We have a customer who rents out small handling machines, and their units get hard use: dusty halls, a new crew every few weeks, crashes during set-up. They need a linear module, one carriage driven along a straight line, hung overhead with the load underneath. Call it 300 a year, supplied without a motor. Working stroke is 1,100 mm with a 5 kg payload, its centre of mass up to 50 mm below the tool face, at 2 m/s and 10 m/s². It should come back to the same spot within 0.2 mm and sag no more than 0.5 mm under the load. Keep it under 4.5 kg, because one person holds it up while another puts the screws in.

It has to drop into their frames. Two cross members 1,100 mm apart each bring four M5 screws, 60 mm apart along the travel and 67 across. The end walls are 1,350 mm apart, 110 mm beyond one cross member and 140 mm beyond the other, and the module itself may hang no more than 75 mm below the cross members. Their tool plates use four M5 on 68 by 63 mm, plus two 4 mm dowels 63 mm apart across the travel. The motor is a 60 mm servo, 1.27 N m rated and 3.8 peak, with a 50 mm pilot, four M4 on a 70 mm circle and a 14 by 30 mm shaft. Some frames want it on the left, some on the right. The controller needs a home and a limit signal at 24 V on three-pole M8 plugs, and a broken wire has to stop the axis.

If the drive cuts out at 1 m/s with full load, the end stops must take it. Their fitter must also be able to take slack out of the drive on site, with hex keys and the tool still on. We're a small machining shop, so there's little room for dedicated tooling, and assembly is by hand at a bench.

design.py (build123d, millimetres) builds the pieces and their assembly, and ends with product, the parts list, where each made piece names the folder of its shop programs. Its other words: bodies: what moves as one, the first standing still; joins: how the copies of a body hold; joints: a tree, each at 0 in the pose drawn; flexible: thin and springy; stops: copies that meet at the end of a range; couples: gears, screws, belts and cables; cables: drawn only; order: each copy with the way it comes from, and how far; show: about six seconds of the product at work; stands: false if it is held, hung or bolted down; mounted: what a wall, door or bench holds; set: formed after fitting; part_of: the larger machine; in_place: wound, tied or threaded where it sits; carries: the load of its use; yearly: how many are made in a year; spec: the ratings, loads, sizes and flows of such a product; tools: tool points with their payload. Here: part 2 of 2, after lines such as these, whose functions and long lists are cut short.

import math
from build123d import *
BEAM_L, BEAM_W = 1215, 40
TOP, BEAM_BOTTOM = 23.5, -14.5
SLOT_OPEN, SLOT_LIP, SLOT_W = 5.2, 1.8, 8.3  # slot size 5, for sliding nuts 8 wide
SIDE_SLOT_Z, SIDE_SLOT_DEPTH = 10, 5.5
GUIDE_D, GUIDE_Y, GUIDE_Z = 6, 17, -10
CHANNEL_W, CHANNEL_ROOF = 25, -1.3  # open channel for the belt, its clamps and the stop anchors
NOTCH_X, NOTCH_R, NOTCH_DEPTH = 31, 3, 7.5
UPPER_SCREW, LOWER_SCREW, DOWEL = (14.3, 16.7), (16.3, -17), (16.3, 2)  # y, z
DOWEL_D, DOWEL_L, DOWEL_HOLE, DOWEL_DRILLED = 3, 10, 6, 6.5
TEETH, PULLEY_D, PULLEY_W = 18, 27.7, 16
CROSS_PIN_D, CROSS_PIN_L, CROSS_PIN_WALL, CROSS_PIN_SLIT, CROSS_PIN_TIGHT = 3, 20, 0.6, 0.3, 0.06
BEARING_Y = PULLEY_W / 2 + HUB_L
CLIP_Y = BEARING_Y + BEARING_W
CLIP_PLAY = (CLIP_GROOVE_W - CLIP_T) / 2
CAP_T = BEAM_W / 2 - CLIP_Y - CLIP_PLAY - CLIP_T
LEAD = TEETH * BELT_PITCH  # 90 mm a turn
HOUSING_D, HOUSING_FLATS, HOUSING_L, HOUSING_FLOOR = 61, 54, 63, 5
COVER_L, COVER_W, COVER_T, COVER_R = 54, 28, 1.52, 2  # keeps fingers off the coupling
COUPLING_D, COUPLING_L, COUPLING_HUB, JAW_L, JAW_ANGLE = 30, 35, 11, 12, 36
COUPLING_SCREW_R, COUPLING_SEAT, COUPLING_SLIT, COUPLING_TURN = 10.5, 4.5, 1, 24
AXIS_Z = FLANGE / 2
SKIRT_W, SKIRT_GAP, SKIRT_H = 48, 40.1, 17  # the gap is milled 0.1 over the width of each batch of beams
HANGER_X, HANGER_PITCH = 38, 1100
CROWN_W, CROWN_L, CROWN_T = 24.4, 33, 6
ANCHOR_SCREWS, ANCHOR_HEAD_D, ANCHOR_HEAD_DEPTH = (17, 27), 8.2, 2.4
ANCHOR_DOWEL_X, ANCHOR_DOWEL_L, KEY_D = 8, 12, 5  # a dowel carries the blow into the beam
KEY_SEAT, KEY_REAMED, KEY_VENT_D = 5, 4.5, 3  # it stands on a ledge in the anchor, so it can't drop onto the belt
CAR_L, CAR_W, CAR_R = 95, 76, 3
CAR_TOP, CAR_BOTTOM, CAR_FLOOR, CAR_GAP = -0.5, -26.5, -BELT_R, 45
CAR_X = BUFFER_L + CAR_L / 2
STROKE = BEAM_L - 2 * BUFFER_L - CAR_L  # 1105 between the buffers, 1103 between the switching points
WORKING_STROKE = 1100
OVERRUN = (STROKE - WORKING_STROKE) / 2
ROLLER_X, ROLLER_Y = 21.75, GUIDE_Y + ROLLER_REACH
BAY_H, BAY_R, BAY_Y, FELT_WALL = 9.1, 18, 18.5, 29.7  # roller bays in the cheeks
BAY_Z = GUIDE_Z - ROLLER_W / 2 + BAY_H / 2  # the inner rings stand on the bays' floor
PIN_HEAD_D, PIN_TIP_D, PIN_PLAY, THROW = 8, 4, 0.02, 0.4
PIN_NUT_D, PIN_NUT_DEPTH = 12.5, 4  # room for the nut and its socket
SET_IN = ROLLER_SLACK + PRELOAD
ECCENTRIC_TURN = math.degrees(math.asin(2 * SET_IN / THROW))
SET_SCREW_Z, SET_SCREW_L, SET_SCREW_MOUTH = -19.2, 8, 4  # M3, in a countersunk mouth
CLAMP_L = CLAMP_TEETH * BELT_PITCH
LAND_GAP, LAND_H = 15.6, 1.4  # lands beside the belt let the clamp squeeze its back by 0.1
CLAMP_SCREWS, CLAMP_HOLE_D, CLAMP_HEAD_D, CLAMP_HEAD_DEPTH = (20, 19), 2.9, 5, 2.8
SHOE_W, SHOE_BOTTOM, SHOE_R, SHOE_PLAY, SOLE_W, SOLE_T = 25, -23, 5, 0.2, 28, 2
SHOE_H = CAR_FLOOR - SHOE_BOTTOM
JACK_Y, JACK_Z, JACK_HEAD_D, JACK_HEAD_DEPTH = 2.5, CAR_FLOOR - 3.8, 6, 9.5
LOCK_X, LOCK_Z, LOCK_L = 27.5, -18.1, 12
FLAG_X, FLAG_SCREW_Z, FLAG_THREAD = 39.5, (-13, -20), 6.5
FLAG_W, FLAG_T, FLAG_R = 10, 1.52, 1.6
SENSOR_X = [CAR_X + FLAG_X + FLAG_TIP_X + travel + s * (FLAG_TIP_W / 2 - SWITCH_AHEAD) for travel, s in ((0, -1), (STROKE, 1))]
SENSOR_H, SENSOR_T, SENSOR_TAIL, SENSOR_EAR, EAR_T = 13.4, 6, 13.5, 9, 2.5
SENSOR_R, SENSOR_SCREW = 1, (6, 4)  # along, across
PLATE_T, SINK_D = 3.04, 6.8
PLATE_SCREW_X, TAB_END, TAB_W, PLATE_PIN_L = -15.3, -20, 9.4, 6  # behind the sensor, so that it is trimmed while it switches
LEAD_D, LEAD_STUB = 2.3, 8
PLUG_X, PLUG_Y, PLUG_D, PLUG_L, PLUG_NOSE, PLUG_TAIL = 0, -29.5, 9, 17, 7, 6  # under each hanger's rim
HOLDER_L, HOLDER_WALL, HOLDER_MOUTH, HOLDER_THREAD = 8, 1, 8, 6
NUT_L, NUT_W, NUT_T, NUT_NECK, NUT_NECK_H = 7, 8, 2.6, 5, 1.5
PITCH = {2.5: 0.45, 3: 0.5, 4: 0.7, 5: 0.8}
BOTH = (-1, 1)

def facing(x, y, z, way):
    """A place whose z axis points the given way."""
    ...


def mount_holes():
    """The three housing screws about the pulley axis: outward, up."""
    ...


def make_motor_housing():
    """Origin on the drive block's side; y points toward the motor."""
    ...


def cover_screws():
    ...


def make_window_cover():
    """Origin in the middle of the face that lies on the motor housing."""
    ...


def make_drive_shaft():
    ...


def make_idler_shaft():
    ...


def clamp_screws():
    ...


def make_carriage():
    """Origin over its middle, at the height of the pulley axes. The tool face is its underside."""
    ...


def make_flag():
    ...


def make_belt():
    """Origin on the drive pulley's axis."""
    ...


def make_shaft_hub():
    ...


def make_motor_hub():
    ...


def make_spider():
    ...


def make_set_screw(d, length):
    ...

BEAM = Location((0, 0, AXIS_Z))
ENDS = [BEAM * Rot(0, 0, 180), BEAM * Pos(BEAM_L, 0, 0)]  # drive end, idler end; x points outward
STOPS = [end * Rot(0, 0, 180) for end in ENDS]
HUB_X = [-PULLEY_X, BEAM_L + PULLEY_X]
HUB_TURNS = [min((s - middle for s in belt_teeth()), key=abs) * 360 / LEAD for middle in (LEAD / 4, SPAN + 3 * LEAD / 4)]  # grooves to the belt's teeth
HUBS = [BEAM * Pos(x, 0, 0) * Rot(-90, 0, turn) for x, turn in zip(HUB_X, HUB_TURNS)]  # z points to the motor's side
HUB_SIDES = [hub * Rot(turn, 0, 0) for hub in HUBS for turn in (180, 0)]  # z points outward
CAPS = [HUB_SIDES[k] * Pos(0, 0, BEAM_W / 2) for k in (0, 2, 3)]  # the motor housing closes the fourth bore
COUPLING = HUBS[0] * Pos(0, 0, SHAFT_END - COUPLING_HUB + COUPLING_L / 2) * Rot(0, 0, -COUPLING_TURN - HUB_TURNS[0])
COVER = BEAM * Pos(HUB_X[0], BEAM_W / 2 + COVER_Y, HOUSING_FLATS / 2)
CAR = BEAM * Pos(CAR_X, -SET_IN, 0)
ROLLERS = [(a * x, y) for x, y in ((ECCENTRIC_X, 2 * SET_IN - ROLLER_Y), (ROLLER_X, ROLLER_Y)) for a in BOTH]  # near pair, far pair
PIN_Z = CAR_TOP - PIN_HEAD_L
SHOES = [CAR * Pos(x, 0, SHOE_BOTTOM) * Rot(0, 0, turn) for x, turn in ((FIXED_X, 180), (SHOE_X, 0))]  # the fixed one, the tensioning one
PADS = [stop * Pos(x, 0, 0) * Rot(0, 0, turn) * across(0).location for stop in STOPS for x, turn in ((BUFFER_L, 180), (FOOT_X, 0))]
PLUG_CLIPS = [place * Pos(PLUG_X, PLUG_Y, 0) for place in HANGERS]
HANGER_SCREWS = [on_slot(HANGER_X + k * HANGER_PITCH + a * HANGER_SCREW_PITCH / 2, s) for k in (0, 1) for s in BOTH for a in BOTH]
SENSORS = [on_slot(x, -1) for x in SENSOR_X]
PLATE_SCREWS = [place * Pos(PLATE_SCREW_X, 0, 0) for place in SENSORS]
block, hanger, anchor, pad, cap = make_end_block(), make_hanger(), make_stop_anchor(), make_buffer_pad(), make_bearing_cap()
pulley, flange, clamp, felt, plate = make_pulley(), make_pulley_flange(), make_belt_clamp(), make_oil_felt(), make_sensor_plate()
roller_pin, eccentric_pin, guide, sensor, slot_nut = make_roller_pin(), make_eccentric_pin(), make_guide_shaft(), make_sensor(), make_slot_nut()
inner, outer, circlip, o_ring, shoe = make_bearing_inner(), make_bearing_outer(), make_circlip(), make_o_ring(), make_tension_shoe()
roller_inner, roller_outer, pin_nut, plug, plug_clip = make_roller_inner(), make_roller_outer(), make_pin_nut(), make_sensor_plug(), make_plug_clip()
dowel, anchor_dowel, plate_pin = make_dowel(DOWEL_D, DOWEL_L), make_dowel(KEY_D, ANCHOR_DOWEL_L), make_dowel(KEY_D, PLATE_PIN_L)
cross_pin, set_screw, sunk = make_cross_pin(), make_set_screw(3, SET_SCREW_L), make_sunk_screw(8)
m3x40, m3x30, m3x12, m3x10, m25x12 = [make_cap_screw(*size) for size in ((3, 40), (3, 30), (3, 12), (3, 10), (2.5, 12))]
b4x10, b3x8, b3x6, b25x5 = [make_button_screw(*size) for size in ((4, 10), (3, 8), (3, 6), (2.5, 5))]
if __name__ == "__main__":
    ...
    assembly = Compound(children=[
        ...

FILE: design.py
        *[place * Pos(0, 0, (SKIRT_W - BEAM_W) / 2) * b3x8 for place in HANGER_SCREWS],  # Hanger screw
        *[place * Pos(0, 0, -SLOT_LIP) * slot_nut for place in HANGER_SCREWS + PLATE_SCREWS],  # Slot nut
        *[end * block for end in ENDS],  # End block
        *[end * facing(NOTCH_X, s * UPPER_SCREW[0], UPPER_SCREW[1], (1, 0, 0)) * m3x40 for end in ENDS for s in BOTH],  # Upper tie screw
        *[end * facing(NOTCH_X, s * LOWER_SCREW[0], LOWER_SCREW[1], (1, 0, 0)) * m3x30 for end in ENDS for s in BOTH],  # Lower tie screw
        *[end * facing(-DOWEL_L / 2, s * DOWEL[0], DOWEL[1], (1, 0, 0)) * dowel for end in ENDS for s in BOTH],  # Dowel
        *[stop * anchor for stop in STOPS],  # Stop anchor
        *[stop * Pos(ANCHOR_DOWEL_X, 0, CHANNEL_ROOF - KEY_SEAT) * anchor_dowel for stop in STOPS],  # Anchor dowel
        *[stop * facing(x, 0, CHANNEL_ROOF - CROWN_T + ANCHOR_HEAD_DEPTH, (0, 0, -1)) * b4x10 for stop in STOPS for x in ANCHOR_SCREWS],  # Anchor screw
        *[place * pad for place in PADS],  # Buffer pad
        *[hub * pulley for hub in HUBS],  # Pulley
        HUBS[0] * make_drive_shaft(),  # Drive shaft-1
        HUBS[1] * make_idler_shaft(),  # Idler shaft-1
        *[hub * facing(-CROSS_PIN_L / 2, 0, 0, (1, 0, 0)) * cross_pin for hub in HUBS],  # Cross pin
        *[place * Pos(0, 0, PULLEY_W / 2) * flange for place in HUB_SIDES],  # Pulley flange
        *[place * Pos(0, 0, BEARING_Y) * inner for place in HUB_SIDES],  # Bearing inner ring
        *[place * Pos(0, 0, BEARING_Y) * outer for place in HUB_SIDES],  # Bearing outer ring
        *[place * Pos(0, 0, CLIP_Y + CLIP_PLAY) * circlip for place in HUB_SIDES],  # Circlip
        *[place * cap for place in CAPS],  # Bearing cap
        *[place * Pos(0, 0, -CAP_T / 2) * o_ring for place in CAPS],  # O-ring
        BEAM * Pos(HUB_X[0], 0, 0) * make_belt(),  # Belt-1
        BEAM * Pos(HUB_X[0], BEAM_W / 2, 0) * make_motor_housing(),  # Motor housing-1
        *[BEAM * facing(HUB_X[0] - u, BEAM_W / 2 + HOUSING_FLOOR, v, (0, 1, 0)) * m3x10 for u, v in mount_holes()],  # Housing screw
        COUPLING * make_shaft_hub(),  # Shaft hub-1
        COUPLING * make_spider(),  # Spider-1
        COUPLING * make_motor_hub(),  # Motor hub-1
        *[COUPLING * facing(COUPLING_SCREW_R, -COUPLING_SEAT, s * (COUPLING_L - COUPLING_HUB) / 2, (0, -1, 0)) * m3x12 for s in BOTH],  # Hub screw
        COVER * make_window_cover(),  # Window cover-1
        *[COVER * Pos(x, y, COVER_T) * b3x6 for x, y in cover_screws()],  # Cover screw
        CAR * make_carriage(),  # Carriage-1
        *[CAR * Pos(a * ROLLER_X, -ROLLER_Y, PIN_Z) * Rot(0, 0, 90 - a * (90 - ECCENTRIC_TURN)) * eccentric_pin for a in BOTH],  # Eccentric pin
        *[CAR * Pos(a * ROLLER_X, ROLLER_Y, PIN_Z) * roller_pin for a in BOTH],  # Roller pin
        *[CAR * Pos(x, y, GUIDE_Z) * roller_inner for x, y in ROLLERS],  # Roller inner ring
        *[CAR * Pos(x, y, GUIDE_Z) * roller_outer for x, y in ROLLERS],  # Roller outer ring
        *[CAR * facing(a * ROLLER_X, s * ROLLER_Y, CAR_BOTTOM + PIN_NUT_DEPTH, (0, 0, -1)) * pin_nut for s in BOTH for a in BOTH],  # Pin nut
        *[CAR * facing(a * ROLLER_X, s * (ROLLER_Y + (PIN_TIP_D - PIN_PLAY) / 2 + SET_SCREW_L), SET_SCREW_Z, (0, s, 0)) * set_screw for s in BOTH for a in BOTH],  # Pin set screw
        *[CAR * Pos(0, s * FELT_WALL, BAY_Z) * Rot(90 * s, 0, 0) * felt for s in BOTH],  # Oil felt
        *[place * shoe for place in SHOES],  # Tension shoe
        *[place * Pos(0, 0, SHOE_H + LAND_H) * clamp for place in SHOES],  # Belt clamp
        *[place * facing(x, y, CLAMP_HEAD_DEPTH, (0, 0, -1)) * m25x12 for place in SHOES for x, y in clamp_screws()],  # Clamp screw
        *[place * facing(CLAMP_L / 2 - JACK_HEAD_DEPTH, JACK_Y, JACK_Z - SHOE_BOTTOM, (1, 0, 0)) * m3x40 for place in SHOES],  # Jack screw
        CAR * facing(LOCK_X, SHOE_W / 2 + LOCK_L, LOCK_Z, (0, 1, 0)) * make_set_screw(3, LOCK_L),  # Lock screw-1
        CAR * Pos(FLAG_X, -CAR_W / 2, 0) * make_flag(),  # Flag-1
        *[CAR * facing(FLAG_X, -CAR_W / 2 - FLAG_T, z, (0, -1, 0)) * b3x6 for z in FLAG_SCREW_Z],  # Flag screw
        *[place * plate for place in SENSORS],  # Sensor plate
        *[place * Pos(0, 0, PLATE_T - PLATE_PIN_L) * plate_pin for place in SENSORS],  # Plate pin
        *[place * Pos(0, 0, PLATE_T) * sunk for place in PLATE_SCREWS],  # Plate screw
        *[place * Pos(0, 0, PLATE_T) * sensor for place in SENSORS],  # Sensor
        *[place * Pos(SENSOR_SCREW[0], s * SENSOR_SCREW[1], PLATE_T + EAR_T) * b25x5 for place in SENSORS for s in BOTH],  # Sensor screw
        *[place * plug_clip for place in PLUG_CLIPS],  # Plug clip
        *[place * facing(HOLDER_L / 2, 0, -HOLDER_WALL, (0, 0, -1)) * b3x6 for place in PLUG_CLIPS],  # Clip screw
        *[place * facing(0, 0, -HOLDER_WALL - PLUG_D / 2, (-1, 0, 0)) * plug for place in PLUG_CLIPS],  # Sensor plug
    ])


def copies(name, *numbers):
    return [f"{name}-{n}" for n in numbers]


def first(name, count):
    return copies(name, *range(1, count + 1))


def put(names, way, travel):
    return {"put": names, "from": way, "travel": travel}


def made(folder, material, finish):
    return {"folder": folder, "material": material, "finish": finish}


def thread(d, start, end, male=False):
    return {"male": male, "d": d, "pitch": PITCH[d], "from": start, "to": end}


def coupling_part(way):
    z = way * (COUPLING_L - COUPLING_HUB) / 2
    return {"bought": COUPLING_NAME, "material": ALUMINIUM, "finish": "aluminium", "grams": 21,
            "threads": [thread(3, [COUPLING_SCREW_R, COUPLING_SLIT / 2, z], [COUPLING_SCREW_R, 9, z])]}


def turning(k, shaft):
    return [shaft, f"Pulley-{k}", f"Cross pin-{k}", *copies("Pulley flange", 2 * k - 1, 2 * k), *copies("Bearing inner ring", 2 * k - 1, 2 * k)]


def block_steps(k, shaft, caps):
    """An end block is built aside. Its pocket's floor cradles the flanges; the shaft, with one bearing pressed flush on it,
    goes in until that bearing meets the flange, and is turned by its slot until a drift passes through the block's nose.
    The cross pin is pressed in through the nose, while a saddle in the pocket's mouth backs the pulley and spares the bearing."""
    way, pair, turn = 3 - 2 * k, (2 * k - 1, 2 * k), math.radians(HUB_TURNS[k - 1])
    mouth, bearings = [way, 0, 0], [[f"Bearing inner ring-{n}", f"Bearing outer ring-{n}"] for n in pair]
    return [
        {"group": f"spindle {k}", "steps": [{"put": [shaft]}, put(bearings[0], NEAR, 10)]},
        {"group": f"end {k}", "steps": [
            {"put": [f"End block-{k}"]},
            put([f"Pulley-{k}"], mouth, 45),
            put(copies("Pulley flange", *pair), mouth, 45),
            put([f"@spindle {k}"], NEAR, 65),
            put([f"Cross pin-{k}"], [-way * math.cos(turn), 0, way * math.sin(turn)], 40),
            put(bearings[1], FAR, 35),
            *[put([f"Circlip-{n}"], side, 30) for n, side in zip(pair, (NEAR, FAR))],
            *[put([f"@cap {n}"], side, 10) for n, side in zip(caps, (NEAR, FAR))],
            put(copies("Dowel", *pair), mouth, 10)]},
        put([f"@end {k}"], [-way, 0, 0], 15),
        put(copies("Upper tie screw", *pair) + copies("Lower tie screw", *pair), [-way, 0, 0], 60)]


def stop_steps(k, way):
    pair = (2 * k - 1, 2 * k)
    return [
        {"group": f"stop {k}", "steps": [{"put": [f"Stop anchor-{k}"]}, put([f"Anchor dowel-{k}"], UP, 15), put(copies("Buffer pad", *pair), way, 15)]},
        put([f"@stop {k}"], DOWN, 25),
        put(copies("Anchor screw", *pair), DOWN, 25)]


def cheek_steps(s, pair):
    """Felt and rollers go down into the carriage's channel, then sideways into the cheek."""
    path = [[0, -s * 20, 0], [0, 0, 25]]
    return [{"put": [f"Oil felt-{pair[1] // 2}"], "path": path}, *[{"put": [f"Roller inner ring-{n}", f"Roller outer ring-{n}"], "path": path} for n in pair]]


def belt_end(k):
    """In the open, an end of the belt is laid on a shoe, flush with its inner end, and the clamp is screwed down over seven teeth."""
    return {"group": f"belt end {k}", "steps": [
        {"put": [f"Tension shoe-{k}"]}, put([f"Belt clamp-{k}"], UP, 10), put(copies("Clamp screw", *range(4 * k - 3, 4 * k + 1)), DOWN, 20)]}


def sensor_lead(k):
    """From a sensor's tail, in a slack bow under the hanger's rim, to its moulded plug."""
    tail, y = SENSOR_X[k] - SENSOR_TAIL, -BEAM_W / 2 - PLATE_T - SENSOR_T / 2
    plug, z = HANGER_X + k * HANGER_PITCH + PLUG_X + PLUG_TAIL, TOP - HOLDER_WALL - PLUG_D / 2
    points = [(tail, y, SIDE_SLOT_Z, BACK), (tail - LEAD_STUB, y - 1, SIDE_SLOT_Z + 0.5, [-1, -0.25, 0.2]),
              (plug + 13, PLUG_Y - 2.5, z - 0.5, [-1, 0, 0.15]), (plug, PLUG_Y, z, BACK)]
    return {"d": LEAD_D, "finish": "white rubber", "through": [["frame", [x, y, AXIS_Z + z], way] for x, y, z, way in points]}


UP, DOWN, NEAR, FAR, BACK, ON = [0, 0, 1], [0, 0, -1], [0, -1, 0], [0, 1, 0], [-1, 0, 0], [1, 0, 0]
ALUMINIUM, DARK, YELLOW = "aluminium 6061-T6", "#3b3b38 anodised aluminium", "#e8e000"
COUPLING_NAME = "clamping jaw coupling 30 x 35, bores 10 and 14, 7.5 N m"
ROLLER_NAME = "track roller bearing LFR50/5-6-2Z, 5 x 17 x 8"
TOOL_POINT = [CAR_X, 0, AXIS_Z + CAR_BOTTOM]

product = {
    "name": "Belt-driven linear module 40 x 1100",
    "yearly": 300,
    "pieces": {
        "Beam": {**made("beam", "aluminium 6063-T6", "#858500 anodised aluminium"), "set": True},
        "Hanger": made("hanger", ALUMINIUM, DARK),
        "End block": made("end_block", ALUMINIUM, DARK),
        "Motor housing": made("motor_housing", ALUMINIUM, DARK),
        "Carriage": made("carriage", ALUMINIUM, DARK),
        "Bearing cap": made("bearing_cap", ALUMINIUM, DARK),
        "Stop anchor": made("stop_anchor", "aluminium 7075-T6", "aluminium"),
        "Buffer pad": made("buffer_pad", "rubber NBR", f"{YELLOW} rubber"),
        "Pulley": made("pulley", ALUMINIUM, "anodised aluminium"),
        "Pulley flange": made("pulley_flange", ALUMINIUM, "aluminium"),
        "Drive shaft": made("drive_shaft", "steel C45", "steel"),
        "Idler shaft": made("idler_shaft", "steel C45", "steel"),
        "Roller pin": made("roller_pin", "alloy steel 42CrMo4", "blackened steel"),
        "Eccentric pin": made("eccentric_pin", "alloy steel 42CrMo4", "blackened steel"),
        "Oil felt": made("oil_felt", "felt", "white felt"),
        "Belt clamp": made("belt_clamp", ALUMINIUM, "aluminium"),
        "Tension shoe": made("tension_shoe", ALUMINIUM, "aluminium"),
        "Flag": made("flag", "stainless steel 304", "stainless steel"),
        "Sensor plate": made("sensor_plate", "stainless steel 304", "stainless steel"),
        "Window cover": made("window_cover", "stainless steel 304", "stainless steel"),
        "Guide shaft": {"bought": "hardened and ground guide shaft 6 h6 x 1212, 60 HRC", "material": "hardened shaft steel", "finish": "#bcbc28 steel", "grams": 270},
        "Belt": {"bought": "timing belt S5M-15, polyurethane with steel cords, open length 2590", "material": "TPU", "finish": "black rubber", "grams": 150},
        "Bearing inner ring": {"bought": "BEARING 6800"},
        "Bearing outer ring": {"bought": "BEARING 6800"},
        "Circlip": {"bought": "inverted internal circlip JV 19 x 1", "material": "spring steel", "finish": "blackened steel", "grams": 0.7, "flexible": True},
        "Roller inner ring": {"bought": ROLLER_NAME, "material": "bearing steel 100Cr6", "finish": "steel", "grams": 2.5},
        "Roller outer ring": {"bought": ROLLER_NAME, "material": "bearing steel 100Cr6", "finish": "steel", "grams": 6},
        "Shaft hub": coupling_part(-1),
        "Motor hub": coupling_part(1),
        "Spider": {"bought": COUPLING_NAME, "material": "TPU", "finish": "red plastic", "grams": 4},
        "Sensor": {"bought": "slotted photo sensor 24 V 15 mA, NPN, 5 mm gap, with a short lead", "material": "PC", "finish": "#dcdcd8 plastic", "grams": 4},
        "Sensor plug": {"bought": "M8 plug, 3 pins, 30 V 3 A, moulded on the sensor's lead", "material": "TPU", "finish": "black plastic", "grams": 4},
        "Plug clip": {"bought": "screw-on snap clip for M8 plugs", "material": "PA6", "finish": "black plastic", "grams": 0.3, "flexible": True},
        "Slot nut": {"bought": "sliding T-slot nut, slot 5, M3", "material": "mild steel S235", "finish": "zinc steel", "grams": 1.3,
                     "threads": [thread(3, [0, 0, NUT_NECK_H], [0, 0, -NUT_T])]},
        "Dowel": {"bought": "ISO2338 3x10"},
        "Anchor dowel": {"bought": "ISO2338 5x12"},
        "Plate pin": {"bought": "ISO2338 5x6"},
        "Cross pin": {"bought": "slotted spring pin ISO 8752, 3 x 20", "material": "spring steel", "finish": "blackened steel", "grams": 0.7},
        "O-ring": {"bought": "ORING 17x1", "material": "rubber NBR"},
        **{name: {"bought": size, "finish": "blackened steel"} for name, size in {
            "Hanger screw": "ISO7380 M3x8", "Anchor screw": "ISO7380 M4x10", "Upper tie screw": "ISO4762 M3x40", "Lower tie screw": "ISO4762 M3x30",
            "Housing screw": "ISO4762 M3x10", "Hub screw": "ISO4762 M3x12", "Clamp screw": "ISO4762 M2.5x12", "Pin set screw": "ISO4026 M3x8",
            "Pin nut": "ISO4032 M4", "Jack screw": "ISO4762 M3x40", "Lock screw": "ISO4026 M3x12", "Plate screw": "ISO10642 M3x8",
            "Clip screw": "ISO7380 M3x6", "Cover screw": "ISO7380 M3x6"}.items()},
        "Flag screw": {"bought": "ISO7380 M3x6", "finish": "stainless steel"},
        "Sensor screw": {"bought": "ISO7380 M2.5x5", "finish": "stainless steel"}},
    "bodies": {
        "frame": ["Beam-1"],  # Belt-1 runs with the carriage, but is counted to the frame
        "carriage": ["Carriage-1", *first("Eccentric pin", 2), *first("Roller pin", 2), *first("Roller inner ring", 4), *first("Pin nut", 4),
                     *first("Pin set screw", 4), *first("Oil felt", 2), *first("Tension shoe", 2), *first("Jack screw", 2), "Lock screw-1",
                     *first("Belt clamp", 2), *first("Clamp screw", 8), "Flag-1", *first("Flag screw", 2)],
        "input": [*turning(1, "Drive shaft-1"), "Shaft hub-1", "Spider-1", "Motor hub-1", *first("Hub screw", 2)],
        "idler": turning(2, "Idler shaft-1"),
        **{f"roller {n}": [f"Roller outer ring-{n}"] for n in range(1, 5)}},
    # Screws are set with medium thread locker, but not those of the sensors, whose polycarbonate it would crack.
    "joins": [
        *[[name, "Beam-1", "crimp"] for name in first("Guide shaft", 2)],  # the open seats are rolled shut, which sizes the shafts to 34 apart
        *[[f"Dowel-{n}", f"End block-{(n + 1) // 2}", "press"] for n in range(1, 5)],  # m6 in H7, captive between blind holes
        *[[f"{pin}-{k}", f"{name}-{k}", "press"] for pin, name in (("Anchor dowel", "Stop anchor"), ("Plate pin", "Sensor plate")) for k in (1, 2)],  # m6 in H7
        *[[f"Buffer pad-{n}", f"Stop anchor-{(n + 1) // 2}", "glue"] for n in range(1, 5)],
        *[[f"O-ring-{n}", f"Bearing cap-{n}", "snap"] for n in range(1, 4)],  # stretched into the groove
        *[[f"O-ring-{n}", f"End block-{k}", "press"] for n, k in ((1, 1), (2, 2), (3, 2))],  # held by its squeeze alone
        *[[f"Cross pin-{k}", name, "press"] for k, shaft in ((1, "Drive shaft-1"), (2, "Idler shaft-1")) for name in (shaft, f"Pulley-{k}")],
        *[[f"Bearing inner ring-{n}", "Drive shaft-1" if n < 3 else "Idler shaft-1", "press"] for n in range(1, 5)],
        *[[f"Circlip-{n}", f"End block-{(n + 1) // 2}", "snap"] for n in range(1, 5)],
        *[[name, "Carriage-1", "glue"] for name in first("Oil felt", 2)],
        *[[f"Sensor plug-{k}", f"Plug clip-{k}", "snap"] for k in (1, 2)],
        ["Shaft hub-1", "Drive shaft-1", "clamp"]],
    "joints": [
        {"name": "travel", "type": "slide", "on": "frame", "moves": "carriage", "at": [CAR_X, 0, AXIS_Z + GUIDE_Z], "axis": ON, "range": [0, STROKE]},
        {"name": "input", "type": "hinge", "on": "frame", "moves": "input", "at": [HUB_X[0], 0, AXIS_Z], "axis": NEAR, "range": [0, STROKE * 360 / LEAD]},
        {"name": "idler", "type": "hinge", "on": "frame", "moves": "idler", "at": [HUB_X[1], 0, AXIS_Z], "axis": NEAR},
        *[{"name": f"roller {n}", "type": "hinge", "on": "carriage", "moves": f"roller {n}", "at": [CAR_X + x, y - SET_IN, AXIS_Z + GUIDE_Z], "axis": UP}
          for n, (x, y) in enumerate(ROLLERS, 1)]],
    "stops": [{"joint": "travel", "at": 0, "between": ["Carriage-1", "Buffer pad-1"]}, {"joint": "travel", "at": STROKE, "between": ["Carriage-1", "Buffer pad-3"]}],
    "couples": [
        {"follows": "travel", "drive": "input", "ratio": LEAD / 360, "between": ["Belt clamp-1", "Pulley-1"]},
        {"follows": "idler", "drive": "input", "ratio": 1, "between": ["Pulley-2", "Pulley-1"], "belt": "Belt-1"},
        *[{"follows": f"roller {n}", "drive": "travel", "between": [f"Roller outer ring-{n}", f"Guide shaft-{(n + 1) // 2}"], "friction": True} for n in range(1, 5)]],
    "part_of": "handling machine",
    "tools": [{"on": "Carriage-1", "at": TOOL_POINT, "payload_kg": 5}],
    # One rail: 24 V DC PELV, 30 mA, fused at 1 A in the machine's cabinet, to each sensor's M8 plug (1: +24 V, 3: 0 V, 4: signal).
    # Sensor-1 (home) and Sensor-2 (limit) each have one three-core lead to their own plug, and conduct while lit.
    # The servo with its encoder, brake and earth, its drive, the emergency stop and the guards are the buyer's.
    "cables": [sensor_lead(0), sensor_lead(1)],
    "order": [
        {"put": ["Beam-1"]},
        put(["Guide shaft-1"], NEAR, 10),
        put(["Guide shaft-2"], FAR, 10),  # then the lips are rolled down
        put(first("Slot nut", 10), ON, BEAM_L + 5),
        *stop_steps(1, ON),
        belt_end(1),
        {"group": "carriage", "steps": [
            {"put": ["Carriage-1"]}, *cheek_steps(-1, (1, 2)), *cheek_steps(1, (3, 4)),
            put(first("Eccentric pin", 2) + first("Roller pin", 2), UP, 30),
            put(first("Pin nut", 4), DOWN, 10),
            put(copies("Pin set screw", 1, 2), NEAR, 15), put(copies("Pin set screw", 3, 4), FAR, 15),
            put(["@belt end 1"], BACK, 40), put(["Jack screw-1"], BACK, 55)]},
        put(["@carriage"], ON, BEAM_L + 5),  # then the eccentrics are set, and their nuts and set screws tightened
        *stop_steps(2, BACK),
        *[{"group": f"cap {n}", "steps": [{"put": [f"Bearing cap-{n}"]}, put([f"O-ring-{n}"], way, 10)]} for n, way in enumerate((FAR, FAR, NEAR), 1)],
        *block_steps(1, "Drive shaft-1", (1,)),
        *block_steps(2, "Idler shaft-1", (2, 3)),
        {"put": ["Belt-1"], "in_place": "threaded"},  # the drive shaft is turned: it draws the free end round, and pushes it through the tunnel and round the idler
        belt_end(2),
        {"put": ["@belt end 2"], "path": [[45, 0, 0], [0, 0, -25]]},
        put(["Jack screw-2"], ON, 55),  # drawn to the pretension; it and the lock screw are reached with the tool on
        put(["Lock screw-1"], FAR, 30),
        put(["Motor housing-1"], FAR, 30),
        put(first("Housing screw", 3), FAR, 70),
        put(["Shaft hub-1", "Spider-1", "Motor hub-1"], FAR, 60),
        put(first("Hub screw", 2), [-math.sin(math.radians(COUPLING_TURN)), 0, math.cos(math.radians(COUPLING_TURN))], 45),
        put(["Window cover-1"], UP, 15),  # taken off again to clamp the motor's shaft
        put(first("Cover screw", 2), UP, 20),
        *[{"group": f"hanger {k}", "steps": [{"put": [f"Hanger-{k}"]}, put([f"Plug clip-{k}"], DOWN, 20), put([f"Clip screw-{k}"], DOWN, 25)]} for k in (1, 2)],
        *[put([f"@hanger {k}"], UP, 25) for k in (1, 2)],
        put(copies("Hanger screw", 1, 2, 5, 6), NEAR, 25),
        put(copies("Hanger screw", 3, 4, 7, 8), FAR, 25),
        *[{"group": f"plate {k}", "steps": [{"put": [f"Sensor plate-{k}"]}, put([f"Plate pin-{k}"], FAR, 10)]} for k in (1, 2)],
        *[put([f"@plate {k}"], NEAR, 30) for k in (1, 2)],
        put(first("Plate screw", 2), NEAR, 30),
        put(first("Sensor", 2), NEAR, 30),
        put(first("Sensor screw", 4), NEAR, 30),
        {"put": first("Sensor plug", 2), "path": [[0, 0, -9], [0, -20, 0]]},
        put(["Flag-1"], NEAR, 15),
        put(first("Flag screw", 2), NEAR, 15)],
    "show": [{"move": {"input": (OVERRUN + mm) * 360 / LEAD}, "seconds": seconds} for mm, seconds in ((WORKING_STROKE, 2), (400, 1.4), (750, 1), (0, 1.6))],
    "stands": False,
    "mounted": first("Hanger", 2),
    "carries": [{"on": ["Carriage-1"], "newtons": 50}],
    # The torques are those of the 400 W servo that the flange takes: 1.27 N m rated, 3.8 peak.
    "spec": {"grams": 3700, "volts": 24, "mates": [["Motor housing-1", "PCD 70"]],
             "work": [{"drive": "input", "by": "motor", "out": "travel", "travel": WORKING_STROKE, "newtons": 65, "rated": 1270}],
             "loads": [{"on": "Carriage-1", "newtons": 50, "way": DOWN, "at": TOOL_POINT}, {"joint": "input", "newton_metres": 3.8}]},
}
